**Background**
Builders of small machine tools carry their tables on ground steel profile rails. They need a flanged linear guide carriage for size 20 rail: a block that bolts under the table and rolls along the rail. Usually four carry one table. They are stocked and shipped without a rail.

**Goals**
- Last 5,000 km under a mean load of 3 kN, acting down, up or sideways.
- Survive peaks of 15 kN in each of those directions.
- Have no free play on the rail.
- Lose no parts when handled off the rail, and go onto it by hand.
- Take grease at either end through an M6 × 0.75 nipple, which must supply every rolling track.
- Keep chips and coolant mist out, at 0 to 70 °C.
- Cost no more than €14 to make, at 200,000 a year.

**Constraints**
- Rail: 20 mm wide, 17.5 mm high and 14.6 mm at the waist, flaring at 45° below 6.2 mm. Its four grooves, of 2.08 mm radius, are ground for 4 mm balls touching at 45°. The ball centres lie 10 mm either side of the middle, 10.5 and 17.1 mm above the rail's foot.
- Table: its seat is 30 mm above the rail's foot. The carriage is 63 mm wide, and one side, 21.5 mm from the rail's side, locates the table.
- Fixing: four points on 53 × 40 mm, for M6 screws from above or M5 cap screws from below.
- Length up to 90 mm without the nipple; mass up to 0.5 kg.
- At least 4 mm clear between the carriage and the plane of the rail's foot.
- The maker is a precision bearing works. It cannot draw steel profiles and has no form grinder.

## Design

## What 5,000 km and 15 kN ask of the tracks

Heights are from the carriage's underside, 4.6 mm above the rail's foot. The table's seat is then at 25.4 mm.

Ball guides are often rated for 50 km, as here, and life goes with the cube of load. The brief needs a rating of 3 kN × (5,000/50)^⅓ = 13.9 kN.

The rail sets four rows at 45°. The upper two carry downward load, the lower two carry lift, and the two on one side carry side load. In each case two rows share the load, so at 15 kN each takes 15/(2 cos 45°) = 10.6 kN. Spread over twelve balls, that is about 880 N each.

Lift is the hardest case for the steel, because the lower rows push the legs apart near their feet.

## Where the balls go back, and how long the steel is

| Choice | Taken | Weighed against it | Why that loses |
|---|---|---|---|
| Return path | 4.5 mm bores in the steel legs | Plastic channels outside the legs | Inboard of the M5 heads, a 4.5 mm channel with 1.2 mm walls leaves 3.3 mm of steel behind the upper raceway. Lift bends it at 7.5 kN × 8 mm / (50.5 × 3.3²/6) = 650 MPa. |
| Ball spacing | Balls touching | Moulded chains with 0.8 mm spacers | 50.5/4.8 = 10.5 places in a row instead of 12.6, and four more pieces to pay for. The brief sets no noise limit. |
| Steel length | 50.5 mm | 62 mm, which reaches the 90 mm limit | It adds about 80 g and life that nobody asked for. M5 heads 40 mm apart need only 48.5 mm of flange. |
| Steel below the flange | Legs 46.4 mm wide | Full 63 mm width | It adds 12.5 cm³, or 98 g, which uses up the mass allowance, and it buries the M5 heads. |

## Turning the balls without a step

Each end cap turns the balls through 180° at 3.9 mm radius. The turns slope 15° away from mid-height. Level turns would put the return bores 3.4 mm from the end screws' axes, where they would break into the 4.5 mm seats of the caps' bosses. Sloped, they leave 0.9 mm of steel.

Those bosses locate the caps to 0.1 mm a side. The turns' mouths flare by 0.2 mm a side toward the return bores, and the bores have 0.3 mm lead-ins, so at nominal sizes a ball meets no edge in either direction. With the position tolerances of seats and bores, the offset can reach 0.1 + 0.05 + 0.075 = 0.225 mm, so the flare must grow beyond that.

Pushed balls run along the turns' outer walls, at 4.15 mm radius, where each takes 57.6°. Two turns hold 6.25 balls and two straights 25.25, or 31.5 in all. A loop gets 31, with about 2 mm free.

## Preload from the choice of ball

The balls must be 6 µm tight. The raceways' position tolerance is 10 µm, so grinding alone cannot hold that. Each finished body is measured and filled with one ball gauge, from a stock sorted in 1 µm steps. The preload is estimated at 1 kN.

The raceways have 2.08 mm radius, 0.52 of the ball's diameter. Over the last 4.3 mm at each end they ease off by 0.04 mm, so that balls take up load gradually.

## Legs that must not spread

In 15 kN of lift, each lower row pushes its leg 7.5 kN outward and 7.5 kN down. The roof over the rail is 9.3 mm thick at its thinnest. Its moment is 7.5 kN × (15.7 + 15.1 mm) = 231 N·m, against a section modulus of 50.5 × 9.3²/6 = 728 mm³. With 16 MPa of direct pull, that makes about 330 MPa, ignoring the table's support. The quenched core of 16MnCr5 yields at about 600 MPa, but the sum leaves out fatigue and the notch at the channel's 0.5 mm corners. Both have to be worked out before release; if they govern, the corners need a larger radius. The case gives hard tracks.

## Holding the balls when there is no rail

One upper and two lower plastic retainers leave openings of 3.70 and 3.65 mm beside the raceways, too narrow for a 4 mm ball. A plastic keeper rail backs the rows in transport, and the steel rail pushes it out.

## Grease in, chips out

Each cap has an M6 × 0.75 port. Ducts in its inner face, closed by the steel, lead to both legs and through the return guides to all four loops. The smallest is 1.0 × 0.8 mm. A plug and a flush blanking screw close the two ports; the nipple replaces either.

End seals wipe the rail with 0.2 mm of interference, and 0.3 mm in its grooves. Bottom seals close the long gaps against the rail's flare.

## Materials and processes at 200,000 a year

| Piece (count) | Material | Process | What it asks of the shape |
|---|---|---|---|
| Body (1) | 16MnCr5 | Forged, milled, broached, case hardened, ground | One section along its length; raised lands, so little is ground |
| End cap (2) | Acetal | Moulded with three slides; port tapped | Turns open toward the body; 0.6° draft; cored from outside |
| Return guide (4) | Acetal | Moulded | Symmetric, so one mould serves every place |
| Upper retainer (1), lower retainer (2) | Acetal | Moulded | Open ball faces |
| Bottom seal (2) | Nitrile rubber | Extruded, cut | One section |
| Seal core (2) | Galvanised DX51D, 0.6 mm | Pierced, dimpled, blanked | Holes 0.9 mm from the edge |
| End seal (2) | TPU | Moulded over its core | Lip opens in a plain taper |
| Port plug (1), blanking screw (1) | C10C | Headed, thread rolled, blackened | Small heads on one size of thread |
| Keeper rail (1) | Polypropylene | Moulded | Hollow below |

The body is forged because the works draws no profile, and milling it from solid bar would turn over two fifths of the steel into chips.

Bought parts are 124 grade G5 balls of 4 mm and four ISO 7045 M2.5 × 16 screws, fitted with thread lock.

## Filling and closing the loops

1. Measure the body, choose the ball gauge and press in the lower retainers.
2. Lay three greased balls in each turn of the first cap and press in the return guides. Fit cap, end seal, screws and plug.
3. Slide in the upper retainer and keeper. Stand the body on its closed end and drop thirteen balls into each raceway and thirteen into each return bore, the last standing half out.
4. Close the second end with two balls in each turn, then fit the blanking screw.
5. Press in the bottom seals from below.

## Check against the brief

| Target | Verdict |
|---|---|
| 5,000 km at 3 kN | To be tested. The rating is estimated at 17.4 kN, or 16.5 kN with the two balls on the eased ends counted as one; the lower figure gives (16.5/3)³ × 50 = 8,300 km. Preload adds nothing here, as about 2.8 kN lifts it off. |
| 15 kN peaks | To be tested. The static rating is estimated at 25.9 kN. An M5 table screw sees 3,750 N / 14.2 mm² = 264 MPa from the load. The roof's corners are open, as above. |
| No free play | To be tested. The balls are 6 µm tight on a rail of nominal size; the rail's own error adds to this or takes from it. The buyer must give the rail's tolerance; if it can take 6 µm or more, the balls must be a larger gauge |
| No lost parts; fitted by hand | To be tested. The openings are about 3.9 mm at the worst end of the retainers' play, against 4 mm balls, which leaves little for flexing; if one gets out, the retainers must reach further round the balls. The fitting force is open too |
| Grease at either end, to every track | Ports and ducts met; even sharing to be tested |
| Chips and coolant mist | To be tested |
| 0 to 70 °C | To be tested. At 70 °C the retainers outgrow the steel by about 0.25 mm and have 0.6 mm |
| Rail, table and fixing sizes | Met: 30 mm high, 63 mm wide, side face 21.5 mm from the rail, M6 on 53 × 40 mm, with 5.3 mm cores that pass M5 screws from below |
| Length up to 90 mm | Met: 78.5 mm over the seals' studs |
| Mass up to 0.5 kg | Met: about 0.4 kg |
| 4 mm clear below | Met: 4.6 mm |
| €14 | Not costed; piece prices, grinding and assembly have to be added up. Served by uncaged balls, the forged blank, small ground areas and one return guide for four places |

Trade-offs I accept, save the second, which stays open:
- Without a form grinder, each raceway is ground from both ends. Any step at the middle must be found by inspection.
- At 17.75 kN of lift, which is above the brief's peak, the spreading legs are estimated to move the ball contact just past the rail groove's edge. Where it lies at 15 kN must be calculated; if it is over the edge there too, the body must be made stiffer, for instance longer.
- At the worst tolerances, a loop's free length is estimated to fall to 0.6 mm.
- Two thin wedges of the cap's mould, beside the rail's flare, shut off on only 0.6° of draft and will wear first.
- The end seals are wipers, open below, and will not stop flooding.

design.py (build123d, millimetres) builds the pieces and their assembly, and ends with product, the parts list, where each made piece names the folder of its shop programs. Its other words: bodies: what moves as one, the first standing still; joins: how the copies of a body hold; joints: a tree, each at 0 in the pose drawn; holds_by: the pair that keeps a setting, or hand, or load; rattles: tumbles in a closed room; followers: pushed along until they touch; order: each copy with the way it comes from, and how far; show: about six seconds of the product at work; comes_out: pulls right out; part_of: the larger machine; carries: the load of its use; yearly: how many are made in a year; spec: the ratings, loads, sizes and flows of such a product; tolerances: datums, sizes and fits that matter, by piece.

FILE: design.py
"""Flanged carriage for a size 20 profile rail: four loops of balls, rolling along y."""
from math import cos, radians, sin, tan

from build123d import *


# Standard size 20 profile rail, 20 x 17.5; the carriage's underside is 4.6 over its foot.
RAIL_W, RAIL_H, RAIL_WAIST, RAIL_GAP = 20, 17.5, 14.6, 4.6
RAIL_TOP = RAIL_H - RAIL_GAP
RAIL_FLARE_Z = 1.6  # the waist widens to the foot from here
RAIL_PLAY = 0.3  # between the rail and the plastic pieces

# Ball loops
BALL_D, RACE_D, BORE_D = 4, 4.16, 4.5
PRELOAD = 0.006  # each body is measured, and filled with the ball gauge that is nearest to this tight on the rail: 5 to 7% of the rating
ROW_X, ROW_DZ, MID_Z, CONTACT_ANGLE = 10, 3.3, 9.2, 45
TURN_R, TURN_SLOPE = 3.9, 15
ROW_BALLS, RETURN_BALLS, TURN_STEP = 13, 12, 57.7  # 31 to a loop; each touches the next, with one gap of under half a ball
ROW_START, RETURN_START, NEAR_START, FAR_START = 0.8, 2.8, -72.7, -86  # first ball of each row from the near end; of each turn, in degrees from its apex
RUN_R = TURN_R + (BORE_D - BALL_D) / 2  # pushed from behind, the balls run along the turns' outer walls
TURN_X = ROW_X + TURN_R * cos(radians(TURN_SLOPE))
LOOPS = [(side, level) for side in (1, -1) for level in (1, -1)]

# Body
BODY_W, BODY_L, BODY_TOP, FLANGE_T = 63, 50.5, 30 - RAIL_GAP, 10
FLANGE_Z = BODY_TOP - FLANGE_T
LEG_X, KNEE_Z, FOOT_X, FOOT_Z, ROOT_R = 23.2, 5.5, 22, 0.5, 1
MID_LAND_X, OUTER_LAND_X, RECESS = 5.2, 21.4, 0.6
SIDE_CHAMFER, CORNER_CHAMFER, END_CHAMFER, FACET = 0.8, 0.7, 0.4, 1
CHANNEL_X, ROOF_X, ROOF_Z, ROOF_R = 10.4, 9.4, 15.5, 0.5
LIP_X, LIP_Z = 9.7, 3.2  # the lower raceways' shoulders reach under the balls
MOUNT_D, MOUNT_X, MOUNT_Y, MOUNT_SINK_D = 6, 53, 40, 6.6
MOUNT_CORE_D = 5.3  # of the M6 threads: the ISO 273 fine clearance hole for M5
SCREW_X, SCREW_HEAD_D, SCREW_HEAD_H = 18.5, 5, 2.1
SCREW_D, SCREW_L, SCREW_HOLE_D = 2.5, 16, 2.7
SPIGOT_D, SPIGOT_L, SPIGOT_SEAT, THREAD_DEPTH = 4.5, 1.2, 1.5, 7  # locate and hold the caps
LEAD_IN = 0.3  # at the mouths of raceways and return bores, and on pins, tongues and ribs
RELIEF, RELIEF_L = 0.04, 4.3  # crowning: the balls take up their load over this length
HEAD_ROOM_D, HEAD_ROOM_R = 9.6, 0.5  # for M5 cap screws that are put in from below
TAB_W, TAB_X, TAB_Z, TAB_T = 8, 15.6, 0.9, 0.8  # seat of the lower retainer's tab
PIN_D, PIN_X, PIN_Z = 1.5, 13.6, 2.5  # round-ended hole for the lower retainer's pin, 2.7 under the raceway

# End cap
CAP_W, CAP_H, CAP_L, CAP_CHAMFER, DRAFT = 42.6, 24.3, 10.2, 0.7, 0.6
PAD_W, PAD_H = 11, 0.5
TOP_PORT_D, TOP_PORT_Y, TOP_PORT_DEPTH = 7.2, 5.3, 0.7  # takes a 4 x 1.5 O-ring
MARK_W, MARK_L, MARK_DEPTH = 1, 2.4, 0.3
SIDE_PORT_D, SIDE_PORT_Y, SIDE_PORT_Z, SIDE_PORT_DEPTH = 4.8, 6, 18.3, 3
PANEL_W, PANEL_H, PANEL_Y, PANEL_Z, PANEL_DEPTH = 3.6, 11, 4.9, 7.6, 0.5
PORT_D, PORT_PITCH, PORT_Z = 6, 0.75, BODY_TOP - 6  # takes an M6 x 0.75 grease nipple
DUCT_W, DUCT_DEPTH, FEED_W = 1.2, 0.8, 1  # grease ducts
SCOOP_STEPS = [(RAIL_WAIST / 2, 3.2), (9.2, 4)]  # from each x outward, the scoops begin this far from the body, where they are 0.3 thick
FLARE, FLARE_L = 0.2, 1.2  # the turns' mouths are wider than the return bores
CORINGS = [  # pockets under the seal that keep the walls even: x, z, width, height, depth
    (10, 20, 10.2, 4.8, 7.6), (6.2, 17.5, 3, 5.2, 6.5), (10.2, 16.8, 9, 3.8, 2.8),  # in the bridge
    (14.5, 14.2, 5.4, 4.6, 2.8), (13.8, MID_Z, 3.8, 2.4, 4.4), (15, 4.2, 8.8, 5, 2.8)]  # in the leg
SKIN, CHAMBER_W, CHAMBER_H, PIERCE_D = 0.8, 1.4, 4.6, 1  # the spare ports' skin, and the ducts behind it
CHAMBER_X = CAP_W / 2 - SIDE_PORT_DEPTH - SKIN - CHAMBER_W / 2
PLAY, GATE_ROOM = 0.1, 0.5  # round the plastic pieces in their seats, and at their gates
GRIP = 0.08  # the pins of return guides and lower retainers are this tight

# Return guide, retainers and bottom seal
SADDLE_W, SADDLE_RIM_W, WEB_W, WEB_T, WELL_D = 6, 5.5, 4.7, 1.8, 2.6
PEG_X, PEG_L = 15.1, 2  # the guide's pin, pressed into the cap
RETAINER_L, BALL_PLAY = BODY_L - 0.6, 0.15  # acetal outgrows the body by 0.3 at 80 C
TONGUE_L, TONGUE_W, TONGUE_Z, NOTCH_H = 2, 0.95, 3, 2.3
UPPER_TAB_W, UPPER_TAB_T = 10, 1.2
WINDOWS, WINDOW_W, WINDOW_L, WINDOW_PITCH = 3, 10, 13, 16
STRIP_Z, STRIP_TOP, STRIP_LIP_Z = TAB_Z, 5.3, 1.4
GROOVE_W, GROOVE_Z, RIB_W = 1, 2.5, 1.25  # the bottom seal's rib is squeezed 20%
SKIRT_Z, SKIRT_TIP, SKIRT_ROOT = 0.2, 0.4, 0.65  # its lip hangs down onto the rail's flare, which bends it outward
BARB, BARB_Z = 0.3, 1.1  # the rib's heel snaps over this in both caps
REBATE_Z = 1.7  # the groove's other wall ends here in a chamfer, so that the rib can pass the barb
BOTTOM_SEAL_L = BODY_L + 2 * CAP_L  # from end seal to end seal
TONGUE_X = CHANNEL_X - TONGUE_W
GROOVE_X = TONGUE_X - GROOVE_W

# End seal
SEAL_T, SEAL_BACK, SEAL_BEVEL = 3, 1.2, 0.6
LIP_W, LIP_GROOVE_W = 0.9, 0.8
LIP_GROOVE_DEPTH, LIP_ANGLE, LIP_SQUEEZE = 2, 12, 0.2  # about 1.3 N of drag on the rail
BULGE_R, BULGE_SHIFT = 1.8, 0.35  # the lip is 0.1 tighter in the middle of the rail's grooves
NOTCH_W, SEAT_W = 10, 5.3
STUD_D, STUD_H, STUD_X, STUD_Z = 2.4, 0.8, 15.2, 14.4
CORE_T, CORE_INSET, CORE_R, CORE_X, CORE_Z, CORE_BEVEL = 0.6, 0.55, 1.5, 12.3, 15, 2.6  # steel core
KEY_D, DIMPLE_D, DIMPLE_H = 2.2, 3.5, 0.7  # the seal runs through holes in the core's dimples and forms rivet heads behind them
KEYS = [(side * x, z) for side in (1, -1) for x, z in ((16.2, 4.2), (12, 19.4))]  # over the cap's pockets, so that the core lies flat on the cap

# Port plug, blanking screw and keeper rail
PLUG_HEAD_D, PLUG_HEAD_H, PLUG_TOP_D, PLUG_RIM_H = 8.5, 2.7, 5, 0.7
PLUG_L, PLUG_TIP, PLUG_SQUEEZE = 10, 0.5, 0.12  # the shank; the head seals on the TPU over the core
FLUSH_HEAD_D, FLUSH_RIM_H = 7, 0.2  # the blanking screw's 90 degree head stops on the rim of the core's hole, flush in the seal
FLUSH_HEAD_H = FLUSH_RIM_H + (FLUSH_HEAD_D - PORT_D) / 2
PORT_SINK_D = 7  # the port's mouth clears the blanking screw's run-out
SOCKET_AF, SOCKET_DEPTH, SOCKET_MOUTH_D, SOCKET_LEAD = 3, 2.3, 4.4, 0.8
KEEPER_Z, KEEPER_SLOT_W, KEEPER_SLOT_Z, KEEPER_DRAFT, KEEPER_NOSE = 7, 10.5, 10.2, 0.2, 0.8
KEEPER_L = BODY_L + 2 * (CAP_L + SEAL_T) + KEEPER_NOSE  # flush with the near seal; its nose stands out of the far one

# Balls' centres; the wider grooves of body and rail are set off from them, so that each ball is preloaded along its contact line
SET_OFF = Vector((RACE_D - BALL_D + PRELOAD) / 2, 0).rotate(Axis.Z, CONTACT_ANGLE)
ROWS, RACES, RAIL_GROOVES = ([(side * (ROW_X + k * SET_OFF.X), MID_Z + level * (ROW_DZ + k * SET_OFF.Y)) for side, level in LOOPS] for k in (0, -1, 1))
BORES = [(side * (2 * TURN_X - ROW_X), MID_Z + level * (ROW_DZ + 2 * TURN_R * sin(radians(TURN_SLOPE)))) for side, level in LOOPS]
SCREWS = [(SCREW_X, MID_Z), (-SCREW_X, MID_Z)]
ENDS = [Rot(0, 0, turn) * Pos(0, -BODY_L / 2, 0) * Rot(90, 0, 0) for turn in (0, 180)]  # on the body's end faces: y up, z outward
BOTTOM, HANGING = (Align.CENTER, Align.MIN), (Align.CENTER, Align.CENTER, Align.MAX)


def turn_plane(side, level):
    """The plane of one turn on an end face: loaded row at x = -TURN_R, return bore at x = TURN_R, y outward."""
    across = Vector(side * cos(radians(TURN_SLOPE)), level * sin(radians(TURN_SLOPE)))
    return Plane(Vector(side * ROW_X, MID_Z + level * ROW_DZ) + across * TURN_R, across, across.cross(Vector(0, 0, 1)))


def rail_section(play=0):
    """Section of the size 20 profile rail, grown by play."""
    waist, half = RAIL_WAIST / 2, RAIL_W / 2
    bevel = 0.9  # from the waist's width into each groove
    upper, lower = RAIL_TOP - bevel, 2 * MID_Z - RAIL_TOP + bevel
    with BuildSketch() as section:
        Polygon((0, -RAIL_GAP), (half, -RAIL_GAP), (half, RAIL_FLARE_Z - half + waist), (waist, RAIL_FLARE_Z), (waist, lower - bevel),
                (waist + bevel, lower), (half, lower), (half, upper), (waist + bevel, upper), (waist, RAIL_TOP), (0, RAIL_TOP), align=None)
        mirror(about=Plane.YZ)
        with Locations(*RAIL_GROOVES):
            Circle(RACE_D / 2, mode=Mode.SUBTRACT)
        if play:
            offset(amount=play, kind=Kind.ARC if play > 0.5 else Kind.INTERSECTION)
    return section.sketch


def cap_outline():
    with BuildSketch() as outline:
        Rectangle(CAP_W, CAP_H, align=BOTTOM)
        chamfer(outline.vertices(), CAP_CHAMFER)
    return outline.sketch


def channel_section(race_d=RACE_D):
    """The rail's way through the body, with the four raceways."""
    lower, upper = MID_Z - ROW_DZ, MID_Z + ROW_DZ
    with BuildSketch() as channel:
        Polygon((0, 0), (CHANNEL_X, 0), (CHANNEL_X, LIP_Z - CHANNEL_X + LIP_X), (LIP_X, LIP_Z), (LIP_X, lower), (CHANNEL_X, lower),
                (CHANNEL_X, upper), (0, upper), align=None)
        mirror(about=Plane.YZ)
        RectangleRounded(2 * ROOF_X, ROOF_Z, ROOF_R, align=BOTTOM)
        with Locations(*RACES):
            Circle(race_d / 2)
    return channel.sketch


def make_body():
    half = BODY_W / 2
    with BuildPart() as body:
        with BuildSketch(Plane.XZ) as section:
            Polygon((0, FOOT_Z), (FOOT_X, FOOT_Z), (LEG_X, KNEE_Z), (LEG_X, FLANGE_Z), (half - SIDE_CHAMFER, FLANGE_Z), (half, FLANGE_Z + SIDE_CHAMFER),
                    (half, BODY_TOP - SIDE_CHAMFER), (half - SIDE_CHAMFER, BODY_TOP), (OUTER_LAND_X, BODY_TOP), (OUTER_LAND_X, BODY_TOP - RECESS),
                    (MID_LAND_X, BODY_TOP - RECESS), (MID_LAND_X, BODY_TOP), (0, BODY_TOP), align=None)
            fillet(section.vertices().sort_by_distance((LEG_X, FLANGE_Z))[0], ROOT_R)
            mirror(about=Plane.YZ)
            add(channel_section(), mode=Mode.SUBTRACT)
            with Locations(*BORES):  # return bores
                Circle(BORE_D / 2, mode=Mode.SUBTRACT)
        extrude(amount=BODY_L / 2, both=True)
        with BuildPart(mode=Mode.INTERSECT) as corners:
            Box(BODY_W, BODY_L, BODY_TOP, align=(Align.CENTER, Align.CENTER, Align.MIN))
            chamfer(corners.edges().filter_by(Axis.Z), CORNER_CHAMFER)
            chamfer(corners.edges().group_by(Axis.Z)[-1].sort_by(SortBy.LENGTH)[:4], FACET)
        with BuildPart(mode=Mode.INTERSECT) as ends:
            Box(BODY_W, BODY_L, BODY_TOP, align=(Align.CENTER, Align.CENTER, Align.MIN))
            chamfer(ends.edges().group_by(Axis.Z)[-1], END_CHAMFER)
        with Locations((0, 0, BODY_TOP)), GridLocations(MOUNT_X, MOUNT_Y, 2, 2):
            CounterSinkHole(MOUNT_D / 2, MOUNT_SINK_D / 2, FLANGE_T + ROOT_R, 90)
        with BuildPart(mode=Mode.SUBTRACT) as head_room:
            with Locations((0, 0, FLANGE_Z)), GridLocations(MOUNT_X, MOUNT_Y, 2, 2):
                Cylinder(HEAD_ROOM_D / 2, FLANGE_Z, align=HANGING)
            fillet(head_room.edges().group_by(Axis.Z)[-1], HEAD_ROOM_R)
        for end in ENDS:
            with Locations(end):
                with Locations(*SCREWS):
                    CounterBoreHole(SCREW_D / 2, SPIGOT_D / 2, SPIGOT_SEAT, THREAD_DEPTH)
                for places, d in ((RACES, RACE_D), (BORES, BORE_D)):
                    with Locations(*places):
                        CounterSinkHole(d / 2 - LEAD_IN, d / 2 + LEAD_IN, 1, 90)
                with Locations(*RACES):
                    Cone(RACE_D / 2, RACE_D / 2 + RELIEF, RELIEF_L, align=HANGING, mode=Mode.SUBTRACT)
        with BuildSketch():
            SlotOverall(2 * TAB_X, TAB_W)
        extrude(amount=TAB_Z, mode=Mode.SUBTRACT)
        with Locations((0, 0, PIN_Z - PIN_D / 2)), GridLocations(2 * PIN_X, 0, 2, 1):
            Cylinder(PIN_D / 2, PIN_Z, align=HANGING, mode=Mode.SUBTRACT)
            Sphere(PIN_D / 2, mode=Mode.SUBTRACT)
    return body.part


def saddle(play=0):
    """The half-round saddle that the balls turn about, grown by play."""
    half, edge, rim = SADDLE_W / 2 + play, SADDLE_RIM_W / 2 + play, TURN_R + play
    with BuildPart() as turn:
        with BuildSketch(Plane.XZ):
            Polygon((0, -half), (rim, -edge), (rim, edge), (0, half), align=None)
        revolve(axis=Axis.Z, revolution_arc=180)
    return turn.part


def ball_turn():
    """The balls' way round one saddle, flared toward the return bore."""
    with BuildPart() as way:
        with BuildSketch(Plane.XZ), Locations((TURN_R, 0)):
            Circle(BORE_D / 2)
        revolve(axis=Axis.Z, revolution_arc=180)
        with Locations(Plane.XZ), Locations((TURN_R, 0)):
            Cone(BORE_D / 2 - FLARE, BORE_D / 2 + FLARE, FLARE_L, align=HANGING)
    return way.part


def cap_inner_pockets():
    """The rail's way through the cap, and all that is sunk into its face toward the body."""
    with BuildPart() as pockets:
        with BuildSketch():
            add(rail_section(RAIL_PLAY + 0.05))
            Rectangle(2 * TONGUE_X + PLAY, REBATE_Z, align=BOTTOM)  # rebates and grooves for the bottom seals
            with GridLocations(GROOVE_X + TONGUE_X, 0, 2, 1):
                Rectangle(GROOVE_W + PLAY, GROOVE_Z + PLAY, align=BOTTOM)
            for side in (1, -1):
                mouth, wall = side * (GROOVE_X - PLAY / 2), side * (TONGUE_X + PLAY / 2)
                Polygon(*[(mouth, REBATE_Z), (mouth, REBATE_Z + LEAD_IN), (mouth - side * LEAD_IN, REBATE_Z)][::side], align=None)
                Polygon(*[(wall, BARB_Z), (wall - side * BARB, BARB_Z), (wall - side * BARB, BARB_Z - BARB), (wall, 0)][::side], align=None, mode=Mode.SUBTRACT)
        extrude(amount=CAP_L, taper=DRAFT)
        with Locations(*[turn_plane(*loop) for loop in LOOPS]):
            add([saddle(PLAY / 2), ball_turn()])
        for x, depth in SCOOP_STEPS:  # blunts the scoops in the rail's grooves; beside them the turns' curved walls stay, and pick the balls up first
            with BuildSketch():
                with Locations(*ROWS):
                    Circle(BORE_D / 2 - 0.05)
                with Locations((0, MID_Z)):
                    Rectangle(CAP_W, 2 * ROW_DZ, mode=Mode.INTERSECT)
                    Rectangle(2 * x, CAP_H, mode=Mode.SUBTRACT)
            extrude(amount=depth)
        with BuildSketch(), Locations((TURN_X, MID_Z), (-TURN_X, MID_Z)):  # for the return guides' webs and pins
            Rectangle(WEB_W + PLAY, 2 * ROW_DZ)
        extrude(amount=WEB_T + PLAY)
        with BuildSketch(), Locations((PEG_X, MID_Z), (-PEG_X, MID_Z)):
            Circle(PIN_D / 2)
        extrude(amount=WEB_T + PEG_L + LEAD_IN)
        with BuildSketch():  # for the retainers' tongues
            with Locations((0, ROOF_Z - PLAY - UPPER_TAB_T / 2)):
                Rectangle(UPPER_TAB_W + 2 * PLAY, UPPER_TAB_T + 2 * PLAY)
            with Locations((0, STRIP_Z - PLAY)), GridLocations(2 * TONGUE_X + TONGUE_W, 0, 2, 1):
                Rectangle(TONGUE_W + 2 * PLAY, NOTCH_H, align=BOTTOM)
            with Locations((0, STRIP_Z - PLAY)):  # no barb beside them
                Rectangle(2 * TONGUE_X, STRIP_LIP_Z - STRIP_Z, align=BOTTOM)
        extrude(amount=TONGUE_L + GATE_ROOM)
        with BuildSketch(), Locations((0, SIDE_PORT_Z - PIERCE_D / 2)), GridLocations(2 * CHAMBER_X, 0, 2, 1):  # a pierced side port opens into these
            Rectangle(CHAMBER_W, CHAMBER_H, align=BOTTOM)
        extrude(amount=SIDE_PORT_Y + 1, taper=DRAFT)
        with BuildSketch(), Locations((0, PORT_Z)):  # a pierced top port opens into this, above the plug
            Rectangle(DUCT_W, CAP_H + PAD_H - TOP_PORT_DEPTH - MARK_DEPTH - SKIN - PORT_Z, align=BOTTOM)
        extrude(amount=TOP_PORT_Y + PIERCE_D / 2, taper=DRAFT)
        with BuildSketch(), Locations((0, PORT_Z)):  # grease duct from the ports to both legs
            Rectangle(2 * CHAMBER_X, DUCT_W)
            with GridLocations(2 * TURN_X, 0, 2, 1):
                Rectangle(DUCT_W, PORT_Z - MID_Z - ROW_DZ, align=(Align.CENTER, Align.MAX))
        extrude(amount=DUCT_DEPTH)
    return pockets.part


def cap_side_recesses():
    """Blind side port and sunk panel in the cap's right side."""
    side = Plane.YZ.offset(CAP_W / 2)
    with BuildPart() as recesses:
        with Locations(side), Locations((SIDE_PORT_Z, SIDE_PORT_Y)):
            Cone(SIDE_PORT_D / 2 - 0.1, SIDE_PORT_D / 2, SIDE_PORT_DEPTH, align=HANGING)
        with BuildSketch(side), Locations((PANEL_Z, PANEL_Y)):
            Rectangle(PANEL_H, PANEL_W)
        extrude(amount=-PANEL_DEPTH)
    return recesses.part


def cap_top_recess():
    """Seat of the top port's O-ring, with the groove that marks where to pierce it."""
    top = Plane((0, CAP_H + PAD_H, TOP_PORT_Y), (1, 0, 0), (0, 1, 0))
    with BuildPart() as recess:
        with Locations(top):
            Cone(TOP_PORT_D / 2 - 0.1, TOP_PORT_D / 2, TOP_PORT_DEPTH, align=HANGING)
        with BuildSketch(top.offset(-TOP_PORT_DEPTH)):
            Rectangle(MARK_W, MARK_L, align=BOTTOM)
        extrude(amount=-MARK_DEPTH)
    return recess.part


def cap_blank():
    """The end cap without its grease port."""
    with BuildPart() as cap:
        with BuildSketch():
            add(cap_outline())
            with Locations((0, CAP_H)):
                Trapezoid(PAD_W, PAD_H, 30, align=BOTTOM)
        extrude(amount=CAP_L, taper=DRAFT)
        with Locations(*SCREWS):  # hollow spigots
            Cone(SPIGOT_D / 2 - 1.5 * PLAY, SPIGOT_D / 2 - PLAY, SPIGOT_L, align=HANGING)
        side = cap_side_recesses()
        add([cap_inner_pockets(), cap_top_recess(), side, side.mirror(Plane.YZ)], mode=Mode.SUBTRACT)
        for x, z, w, h, depth in CORINGS:
            with BuildSketch(Plane.XY.offset(CAP_L - depth)), Locations((x, z), (-x, z)):
                RectangleRounded(w, h, 1)
            extrude(amount=depth, taper=-DRAFT, mode=Mode.SUBTRACT)
        with Locations((0, 0, CAP_L)), Locations(*SCREWS):
            Cone(SCREW_HOLE_D / 2, SCREW_HOLE_D / 2 + 0.12, CAP_L + SPIGOT_L, align=HANGING, mode=Mode.SUBTRACT)
    return cap.part


def make_end_cap():
    with BuildPart() as cap:
        add(cap_blank())
        with Locations((0, PORT_Z, CAP_L)):
            CounterSinkHole(PORT_D / 2, PORT_SINK_D / 2, counter_sink_angle=90)
    return cap.part


def guide_ducts():
    """The duct passes under the upper turn to a well at mid-height, from which two like feeds run to the raceways' mouths."""
    with BuildPart() as ducts:
        with BuildSketch():
            with BuildLine():
                Polyline(ROWS[0], (TURN_X, MID_Z), ROWS[1])
            trace(line_width=FEED_W)
            with Locations((TURN_X, MID_Z)):
                Rectangle(DUCT_W, 2 * MID_Z)
                Circle(WELL_D / 2)
        extrude(amount=DUCT_DEPTH, dir=(0, 0, 1))
    return ducts.part


def make_return_guide():
    with BuildPart() as guide:
        with BuildSketch(), Locations((TURN_X, MID_Z)):
            Rectangle(WEB_W, ROW_DZ + 1)
        extrude(amount=WEB_T)
        with BuildSketch(), Locations((PEG_X, MID_Z)):
            Circle((PIN_D + GRIP) / 2)
        extrude(amount=WEB_T + PEG_L)
        chamfer(guide.edges().sort_by(Axis.Z)[-1], LEAD_IN)
        with Locations(turn_plane(1, 1), turn_plane(1, -1)):
            add(saddle())
            add(ball_turn(), mode=Mode.SUBTRACT)
        add(guide_ducts(), mode=Mode.SUBTRACT)
    return guide.part


def tip_edges(retainer, flat):
    """The edges round both tips of a retainer, except those at the height of its flat face."""
    groups = retainer.edges().group_by(Axis.Y)
    return [edge for edge in groups[0] + groups[-1] if abs(edge.center().Z - flat) > PLAY]

def make_upper_retainer():
    top = ROOF_Z - PLAY
    with BuildPart() as frame:
        with BuildSketch(Plane.XZ):
            with Locations((0, RAIL_TOP + RAIL_PLAY)):
                Rectangle(2 * (ROOF_X - 3 * PLAY), top - RAIL_TOP - RAIL_PLAY, align=BOTTOM)
            with Locations(*ROWS):
                Circle(BALL_D / 2 + BALL_PLAY, mode=Mode.SUBTRACT)
        extrude(amount=RETAINER_L / 2, both=True)
        with BuildSketch(Plane.XY.offset(top)):
            Rectangle(UPPER_TAB_W, BODY_L + 2 * TONGUE_L)
        extrude(amount=-UPPER_TAB_T)
        chamfer(tip_edges(frame, top), LEAD_IN)
        with BuildSketch(Plane.XY.offset(top)), GridLocations(0, WINDOW_PITCH, 1, WINDOWS):
            RectangleRounded(WINDOW_W, WINDOW_L, 2)
        extrude(amount=-ROOF_Z, mode=Mode.SUBTRACT)
    return frame.part


def make_lower_retainer():
    inner, back = RAIL_WAIST / 2, LIP_X - PLAY
    slope = [(CHANNEL_X, LIP_Z - CHANNEL_X + back), (back, LIP_Z)]
    with BuildPart() as strip:
        with BuildSketch(Plane.XZ):  # its back lies against the channel's wall, and clears the raceway's shoulder
            Polygon((CHANNEL_X, STRIP_Z), *slope, (back, STRIP_TOP), (inner, STRIP_TOP), (inner, STRIP_LIP_Z),
                    (GROOVE_X, STRIP_LIP_Z), (GROOVE_X, GROOVE_Z), (TONGUE_X - LEAD_IN, GROOVE_Z), (TONGUE_X, GROOVE_Z - LEAD_IN), (TONGUE_X, STRIP_Z), align=None)
            add(rail_section(RAIL_PLAY), mode=Mode.SUBTRACT)
            with Locations(*ROWS):
                Circle(BALL_D / 2 + BALL_PLAY, mode=Mode.SUBTRACT)
        extrude(amount=RETAINER_L / 2, both=True)
        with BuildSketch(Plane.XY.offset(STRIP_Z)), Locations((TONGUE_X, 0)):  # end tongues; above the seal's groove, a wall of each cap holds them off the rail
            Rectangle(TONGUE_W, BODY_L + 2 * TONGUE_L, align=(Align.MIN, Align.CENTER))
        extrude(amount=TONGUE_Z - STRIP_Z)
        chamfer(tip_edges(strip, STRIP_Z), LEAD_IN)
        with BuildSketch(Plane.XZ):  # the back's slope runs on along the tongues, under the return guides
            Polygon(*slope[::-1], (CHANNEL_X, LIP_Z), align=None)
        extrude(amount=BODY_L, both=True, mode=Mode.SUBTRACT)
        with BuildSketch(Plane.XY.offset(TAB_Z)):  # middle tab
            SlotOverall(2 * (TAB_X - GATE_ROOM), TAB_W - 4 * PLAY)
            split(bisect_by=Plane.YZ.offset(TONGUE_X))
        extrude(amount=-TAB_T)
        with BuildSketch(Plane.XY.offset(TAB_Z)), Locations((PIN_X, 0)):  # the pin keeps the strip from sagging and from bowing away from the balls
            Circle((PIN_D + GRIP) / 2)
        pin = extrude(amount=PIN_Z - PIN_D / 2 - TAB_Z + LEAD_IN)
        chamfer(pin.edges().sort_by(Axis.Z)[-1], LEAD_IN)
    return strip.part


def bottom_seal_section():
    """Rib in the grooves of retainer and caps, pointed to find them, and the lip under it."""
    inner, heel, shoulder = TONGUE_X - RIB_W, BARB_Z + PLAY, GROOVE_Z - LEAD_IN
    return [(TONGUE_X, heel), (TONGUE_X, shoulder), (TONGUE_X - LEAD_IN, GROOVE_Z), (inner + LEAD_IN, GROOVE_Z), (inner, shoulder),
            (inner, SKIRT_Z), (inner + SKIRT_TIP, SKIRT_Z), (inner + SKIRT_ROOT, heel)]


def make_bottom_seal():
    with BuildPart() as seal:
        with BuildSketch(Plane.XZ):
            Polygon(*bottom_seal_section(), align=None)
        extrude(amount=BOTTOM_SEAL_L / 2, both=True)
    return seal.part


def core_outline():
    x, top = CAP_W / 2 - CORE_INSET, CAP_H - CORE_INSET
    right = [(CORE_X - CORE_BEVEL, CORE_Z), (CORE_X, CORE_Z - CORE_BEVEL), (CORE_X, CORE_INSET), (x, CORE_INSET), (x, top)]
    return right + [(-x, z) for x, z in reversed(right)]


CORE_HOLES = [(SCREW_HOLE_D, SCREWS), (PORT_D + 2 * PLAY, [(0, PORT_Z)])]


def make_seal_core():  # stiffens the end seal and takes the screws' force
    with BuildPart() as core:
        with BuildSketch() as plate:
            Polygon(*core_outline(), align=None)
            fillet(plate.vertices(), CORE_R)
            for d, places in CORE_HOLES:
                with Locations(*places):
                    Circle(d / 2, mode=Mode.SUBTRACT)
        extrude(amount=CORE_T)
        for z, mode in ((CORE_T, Mode.ADD), (0, Mode.SUBTRACT)):  # dimples, hollow toward the cap
            with Locations((0, 0, z + DIMPLE_H)), Locations(*KEYS):
                Cone(DIMPLE_D / 2 + DIMPLE_H, DIMPLE_D / 2, DIMPLE_H, align=HANGING, mode=mode)
        with Locations(*KEYS):
            Hole(KEY_D / 2)
    return core.part


def seal_opening():
    """Narrows from the cap to the lip, which is tight on the rail."""
    play = SEAL_T * tan(radians(LIP_ANGLE)) - LIP_SQUEEZE
    with BuildPart() as opening:
        with BuildSketch():
            add(rail_section(play))
            with Locations(*[(side * (ROW_X - BULGE_SHIFT), MID_Z + level * (ROW_DZ - BULGE_SHIFT)) for side, level in LOOPS]):
                Circle(BULGE_R - LIP_SQUEEZE - play, mode=Mode.SUBTRACT)
        extrude(amount=SEAL_T, taper=LIP_ANGLE)
    return opening.part


def make_end_seal():
    front = Plane.XY.offset(SEAL_T)
    with BuildPart() as seal:
        with BuildSketch():
            add(cap_outline())
        extrude(amount=SEAL_T, taper=3)
        chamfer(seal.edges().group_by(Axis.Z)[-1].filter_by_position(Axis.Y, 1, CAP_H), SEAL_BEVEL)
        add(seal_opening(), mode=Mode.SUBTRACT)
        with BuildSketch(front):  # groove that lets the lip flex
            add(rail_section(LIP_W + LIP_GROOVE_W))
            add(rail_section(LIP_W), mode=Mode.SUBTRACT)
        extrude(amount=-LIP_GROOVE_DEPTH, mode=Mode.SUBTRACT)
        with BuildSketch(front), Locations((0, PORT_Z + NOTCH_W / 2)):  # notch for the plug
            SlotCenterToCenter(NOTCH_W, NOTCH_W, rotation=90)
        extrude(amount=SEAL_BACK - SEAL_T, mode=Mode.SUBTRACT)
        with BuildSketch(front), Locations((0, MID_Z)), GridLocations(2 * SCREW_X + SEAT_W, 0, 2, 1):  # the screws bear on the bare core
            SlotCenterToCenter(SEAT_W, SEAT_W)
        extrude(amount=CORE_T - SEAL_T, mode=Mode.SUBTRACT)
        add(make_seal_core(), mode=Mode.SUBTRACT)
        with Locations(front):
            with Locations(*SCREWS):
                Hole(SCREW_HOLE_D / 2)
            with Locations((0, PORT_Z)):  # bares the rim of the core's hole, and is tight round the blanking screw's head
                Hole(FLUSH_HEAD_D / 2 - PLAY)
        with BuildSketch(front), Locations((STUD_X, STUD_Z), (-STUD_X, STUD_Z)):  # locate a second seal or a scraper
            Circle(STUD_D / 2)
        extrude(amount=STUD_H)
        fillet(seal.edges().group_by(Axis.Z)[-1], STUD_H - 0.1)
    return seal.part


def make_port_plug():
    with BuildPart() as plug:
        with BuildSketch(Plane.XZ):
            with BuildLine():
                Polyline((PLUG_TOP_D / 2, PLUG_HEAD_H), (0, PLUG_HEAD_H), (0, -PLUG_L), (PORT_D / 2 - PLUG_TIP, -PLUG_L), (PORT_D / 2, PLUG_TIP - PLUG_L),
                         (PORT_D / 2, 0), (PLUG_HEAD_D / 2, 0), (PLUG_HEAD_D / 2, PLUG_RIM_H))
                RadiusArc((PLUG_HEAD_D / 2, PLUG_RIM_H), (PLUG_TOP_D / 2, PLUG_HEAD_H), -PLUG_HEAD_D / 2)
            make_face()
        revolve(axis=Axis.Z)
        with BuildSketch(Plane.XY.offset(PLUG_HEAD_H)):
            RegularPolygon(SOCKET_AF / 2, 6, major_radius=False)
        extrude(amount=-SOCKET_DEPTH, mode=Mode.SUBTRACT)
        with Locations((0, 0, PLUG_HEAD_H)):
            Cone(SOCKET_MOUTH_D / 2 - SOCKET_LEAD, SOCKET_MOUTH_D / 2, SOCKET_LEAD, align=HANGING, mode=Mode.SUBTRACT)
    return plug.part


def make_keeper_rail():
    """A dummy of the rail's head, a little under its size and hollowed from below."""
    half = KEEPER_L / 2
    with BuildPart() as keeper:
        with BuildSketch(Plane.XZ) as section:
            add(rail_section(-PLAY))
            split(bisect_by=Plane.XZ.offset(-KEEPER_Z), keep=Keep.BOTTOM)
            RectangleRounded(KEEPER_SLOT_W, KEEPER_SLOT_Z, 1, align=BOTTOM, mode=Mode.SUBTRACT)
            fillet(section.vertices().sort_by_distance((0, KEEPER_Z - KEEPER_SLOT_W))[:2], 1.5)
        extrude(amount=half, both=True)
        with BuildPart(mode=Mode.INTERSECT) as nose:  # the far end leads in under the lips and between the balls
            with BuildSketch(Plane.XZ):
                add(rail_section(-PLAY))
            extrude(amount=half - KEEPER_NOSE, both=True)
            extrude(nose.faces().sort_by(Axis.Y)[0], KEEPER_NOSE)
            extrude(nose.faces().sort_by(Axis.Y)[-1], KEEPER_NOSE, taper=30)
        with BuildSketch(Plane.YZ):  # draft on the ends
            Polygon((0, KEEPER_Z), (half - KEEPER_DRAFT, KEEPER_Z), (half, MID_Z), (half - KEEPER_DRAFT, RAIL_TOP), (0, RAIL_TOP), align=None)
            mirror(about=Plane.YZ)
        extrude(amount=RAIL_W, both=True, mode=Mode.INTERSECT)
    return keeper.part


def make_end_screw():  # ISO 7045 M2.5 x 16
    with BuildPart() as screw:
        Cylinder(SCREW_HEAD_D / 2, SCREW_HEAD_H, align=(Align.CENTER, Align.CENTER, Align.MIN))
        fillet(screw.edges().sort_by(Axis.Z)[-1], 1.1)
        Cylinder(SCREW_D / 2, SCREW_L, align=HANGING)
        with BuildSketch(Plane.XY.offset(SCREW_HEAD_H)):  # cross recess
            Rectangle(2.6, 0.6)
            Rectangle(0.6, 2.6)
        extrude(amount=-1.2, mode=Mode.SUBTRACT)
    return screw.part


def make_blanking_screw():  # shuts the far port until the grease nipple is fitted; 0.5 N m on its head, and its tip stays free
    with BuildPart() as screw:
        with BuildSketch(Plane.XZ):
            Polygon((0, 0), (0, -PLUG_L), (PORT_D / 2 - PLUG_TIP, -PLUG_L), (PORT_D / 2, PLUG_TIP - PLUG_L), (PORT_D / 2, -FLUSH_HEAD_H),
                    (FLUSH_HEAD_D / 2, -FLUSH_RIM_H), (FLUSH_HEAD_D / 2, 0), align=None)
        revolve(axis=Axis.Z)
        with BuildSketch():
            RegularPolygon(SOCKET_AF / 2, 6, major_radius=False)
        extrude(amount=-SOCKET_DEPTH, mode=Mode.SUBTRACT)
    return screw.part


def make_ball():
    with BuildPart() as ball:
        Sphere(BALL_D / 2)
    return ball.part


def turns(side, level):
    """Near and far turn of one loop."""
    return ENDS[0] * turn_plane(side, level).location, ENDS[1] * turn_plane(-side, level).location


def ball_runs(loop):
    """Places of one loop's balls, from the near end: loaded row, near turn, return row, far turn."""
    near, far = turns(*loop)
    loaded = [near * Pos(-TURN_R, -ROW_START - k * BALL_D) for k in range(ROW_BALLS)]
    returning = [near * Pos(TURN_R, -RETURN_START - k * BALL_D) for k in range(RETURN_BALLS)]
    first, second = ([turn * Rot(0, 0, start + k * TURN_STEP) * Pos(0, RUN_R) for k in range(3)] for turn, start in ((near, NEAR_START), (far, FAR_START)))
    return [loaded, first, returning, second]


RUNS = [run for loop in LOOPS for run in ball_runs(loop)]

if __name__ == "__main__":
    cap, guide, seal, screw, ball = make_end_cap(), make_return_guide(), make_end_seal(), make_end_screw(), make_ball()
    strip, bottom_seal, core = make_lower_retainer(), make_bottom_seal(), make_seal_core()
    assembly = Compound(children=[
        Location() * make_body(),  # Body-1
        *[end * cap for end in ENDS],  # End cap
        *[end * Pos(0, MID_Z) * Rot(0, 0, turn) * Pos(0, -MID_Z) * guide for end in ENDS for turn in (0, 180)],  # Return guide
        Location() * make_upper_retainer(),  # Upper retainer-1
        *[Rot(0, 0, turn) * strip for turn in (0, 180)],  # Lower retainer
        *[Rot(0, 0, turn) * bottom_seal for turn in (0, 180)],  # Bottom seal
        *[end * Pos(0, 0, CAP_L) * core for end in ENDS],  # Seal core
        *[end * Pos(0, 0, CAP_L) * seal for end in ENDS],  # End seal
        *[end * Pos(x, z, CAP_L + CORE_T) * screw for end in ENDS for x, z in SCREWS],  # End screw, thread lock
        ENDS[0] * Pos(0, PORT_Z, CAP_L + SEAL_BACK - PLUG_SQUEEZE) * make_port_plug(),  # Port plug-1
        ENDS[1] * Pos(0, PORT_Z, CAP_L + SEAL_BACK) * make_blanking_screw(),  # Blanking screw-1
        Pos(0, KEEPER_NOSE / 2) * make_keeper_rail(),  # Keeper rail-1
        *[place * ball for run in RUNS for place in run],  # Ball
    ])

numbers = iter(range(1, 1000))
BALLS = [[f"Ball-{next(numbers)}" for _ in run] for run in RUNS]
FRONT, BACK = [0, -1, 0], [0, 1, 0]
PLUG_THREAD = [{"male": True, "d": PORT_D, "pitch": PORT_PITCH, "from": [0, 0, 0], "to": [0, 0, -PLUG_L]}]

# Circulation: the rail rolls each loaded row along at half its own speed, and each run of balls pushes the next.
ADVANCE, SWING = BALL_D / 2, 28
ball_bodies, ball_joints, ball_pushes = {}, [], []
for k, loop in enumerate(LOOPS):
    names = loaded, near, returning, far = [f"{run} {k + 1}" for run in ("loaded row", "near turn", "return row", "far turn")]
    runs = dict(zip(names, BALLS[4 * k:]))
    near_turn, far_turn = map(Plane, turns(*loop))
    ball_bodies |= runs
    ball_joints += [{"name": name, "on": "carriage", "moves": name, **joint} for name, joint in zip(names, (
        {"type": "slide", "at": RUNS[4 * k][0].position, "axis": FRONT, "range": [0, ADVANCE], "after": {far: SWING, returning: ADVANCE, near: SWING}},
        {"type": "hinge", "at": near_turn.origin, "axis": -near_turn.z_dir},
        {"type": "slide", "at": RUNS[4 * k + 2][0].position, "axis": BACK, "range": [0, ADVANCE]},
        {"type": "hinge", "at": far_turn.origin, "axis": far_turn.z_dir}))]
    ball_pushes += [{"joint": name, "between": [runs[name][a], runs[behind][b]], "pushed": True}
                    for name, a, behind, b in ((near, -1, loaded, 0), (returning, 0, near, 0), (far, 0, returning, -1))]


def end_steps(k, outside, inside, turn_balls, plug):
    """Closes one end. Grease holds the balls in the cap's turns, and the guides are pressed in over them."""
    return [{"group": f"cap {k}", "steps": [{"put": [f"End cap-{k}"]},
                                            *[{"put": [run[n] for run in BALLS[2 * k - 1::4]], "from": inside, "travel": 10} for n in turn_balls],
                                            {"put": [f"Return guide-{2 * k - 1}", f"Return guide-{2 * k}"], "from": inside, "travel": 10}]},
            {"put": [f"@cap {k}"], "from": outside, "travel": 20},
            {"group": f"seal {k}", "steps": [{"put": [f"Seal core-{k}"]}, {"put": [f"End seal-{k}"], "in_place": "poured"}]},  # injected round the core
            {"put": [f"@seal {k}"], "from": outside, "travel": 10},
            {"put": [f"End screw, thread lock-{2 * k - 1}", f"End screw, thread lock-{2 * k}", plug], "from": outside, "travel": 20}]


product = {
    "name": "Flanged linear guide carriage, size 20",
    "yearly": 200000,
    "part_of": "machine tool axis",
    "pieces": {
        "Body": {"folder": "body", "material": "case-hardening steel 16MnCr5", "finish": "ground steel"},
        "End cap": {"folder": "end_cap", "material": "acetal (POM)", "finish": "#00a844 plastic",
                    "threads": [{"male": False, "d": PORT_D, "pitch": PORT_PITCH, "from": [0, PORT_Z, CAP_L], "to": [0, PORT_Z, 0]}]},
        "Return guide": {"folder": "return_guide", "material": "acetal (POM)", "finish": "black plastic"},
        "Upper retainer": {"folder": "upper_retainer", "material": "acetal (POM)", "finish": "black plastic"},
        "Lower retainer": {"folder": "lower_retainer", "material": "acetal (POM)", "finish": "black plastic"},
        "Bottom seal": {"folder": "bottom_seal", "material": "rubber NBR", "finish": "black rubber"},
        "Seal core": {"folder": "seal_core", "material": "galvanised steel DX51D", "finish": "zinc steel"},
        "End seal": {"folder": "end_seal", "material": "TPU", "finish": "#f0484a plastic"},
        "Port plug": {"folder": "port_plug", "material": "cold-heading steel C10C", "finish": "blackened steel", "threads": PLUG_THREAD},
        "Blanking screw": {"folder": "blanking_screw", "material": "cold-heading steel C10C", "finish": "blackened steel", "threads": PLUG_THREAD},
        "Keeper rail": {"folder": "keeper_rail", "material": "PP", "finish": "black plastic"},
        "End screw, thread lock": {"bought": "ISO7045 M2.5x16", "finish": "blackened steel"},
        # Uncaged, and loose in its closed loop until a steel rail preloads it. Each carriage takes one gauge, chosen to suit its raceways
        "Ball": {"bought": "ball 4 mm, ISO 3290 grade G5, sorted in gauges 1 um apart from -10 to +10 um", "material": "bearing steel 100Cr6", "finish": "polished steel", "rattles": True},
    },
    "bodies": {"carriage": ["Body-1"], "keeper": ["Keeper rail-1"], **ball_bodies},
    "joins": [*[[f"End seal-{k}", f"Seal core-{k}", "overmould"] for k in (1, 2)],
              *[[f"Return guide-{k}", f"End cap-{(k + 1) // 2}", "press"] for k in (1, 2, 3, 4)],
              *[[f"Lower retainer-{k}", "Body-1", "press"] for k in (1, 2)],
              *[[f"Bottom seal-{k}", f"End cap-{n}", "snap"] for k in (1, 2) for n in (1, 2)]],  # between the caps its rib is squeezed in the retainer's groove
    "joints": [{"name": "rail", "type": "slide", "on": "carriage", "moves": "keeper", "at": [0, 0, MID_Z], "axis": FRONT, "range": [SEAL_T - KEEPER_L, KEEPER_L - SEAL_T],
                "comes_out": True, "holds_by": ["End seal-1", "Keeper rail-1"]}, *ball_joints],
    "followers": ball_pushes,
    "order": [
        {"put": ["Body-1"]},
        {"put": ["Lower retainer-1", "Lower retainer-2"], "from": [0, 0, -1], "travel": 10},
        *end_steps(1, FRONT, BACK, (1, 0, 2), "Port plug-1"),
        {"put": ["Upper retainer-1"], "from": BACK, "travel": 60},
        {"put": ["Keeper rail-1"], "from": FRONT, "travel": 80},  # backs the rows while they are filled, with the body standing on its closed end
        *[{"put": [run[n] for run in BALLS[::2] if n < len(run)], "from": BACK, "travel": 70} for n in range(ROW_BALLS)],
        {"put": [run[0] for run in BALLS[3::4]], "from": BACK, "travel": 10},  # each far turn's first ball rests on its return row, half in the bore
        *end_steps(2, BACK, FRONT, (1, 2), "Blanking screw-1"),
        {"put": ["Bottom seal-1", "Bottom seal-2"], "from": [0, 0, -1], "travel": 10},
    ],
    "tolerances": {"Body": {"general": "ISO 2768-mK", "datums": [[0, 0, BODY_TOP], [BODY_W / 2, 0, PORT_Z], [0, -BODY_L / 2, PORT_Z]],
                            "features": [*[{"at": [x, 0, z], "d": RACE_D, "size": "JS6", "position": 0.01, "ra": 0.2} for x, z in RACES],
                                         *[{"at": [x, 0, z], "d": BORE_D, "position": 0.15} for x, z in BORES],
                                         *[{"at": [x, y * (BODY_L - SPIGOT_SEAT) / 2, z], "d": SPIGOT_D, "position": 0.1} for x, z in SCREWS for y in (1, -1)],
                                         *[{"at": [x * MOUNT_X / 2, y * MOUNT_Y / 2, PORT_Z], "d": MOUNT_D, "position": 0.1} for x in (1, -1) for y in (1, -1)]]}},
    "carries": [{"on": ["Body-1"], "newtons": 17750}],
    "spec": {"size": [BODY_W, 77.5, BODY_TOP], "grams": 400, "celsius": [-10, 80], "mates": [["Body-1", "M6"], ["End cap-1", "M6x0.75"]],
             "flows": [{"of": "grease", "bar": 5, "in": [0, (BODY_L + DUCT_DEPTH) / 2, PORT_Z], "out": [ROW_X, BODY_L / 2, MID_Z - ROW_DZ], "bore": 0.8}]},
    "show": [{"move": {"rail": 2 * ADVANCE, **{joint["name"]: ADVANCE for joint in ball_joints[::4]}}, "seconds": 1.5},
             {"move": {"rail": 55}, "seconds": 2.5}, {"move": {"rail": 0}, "seconds": 2}],
}
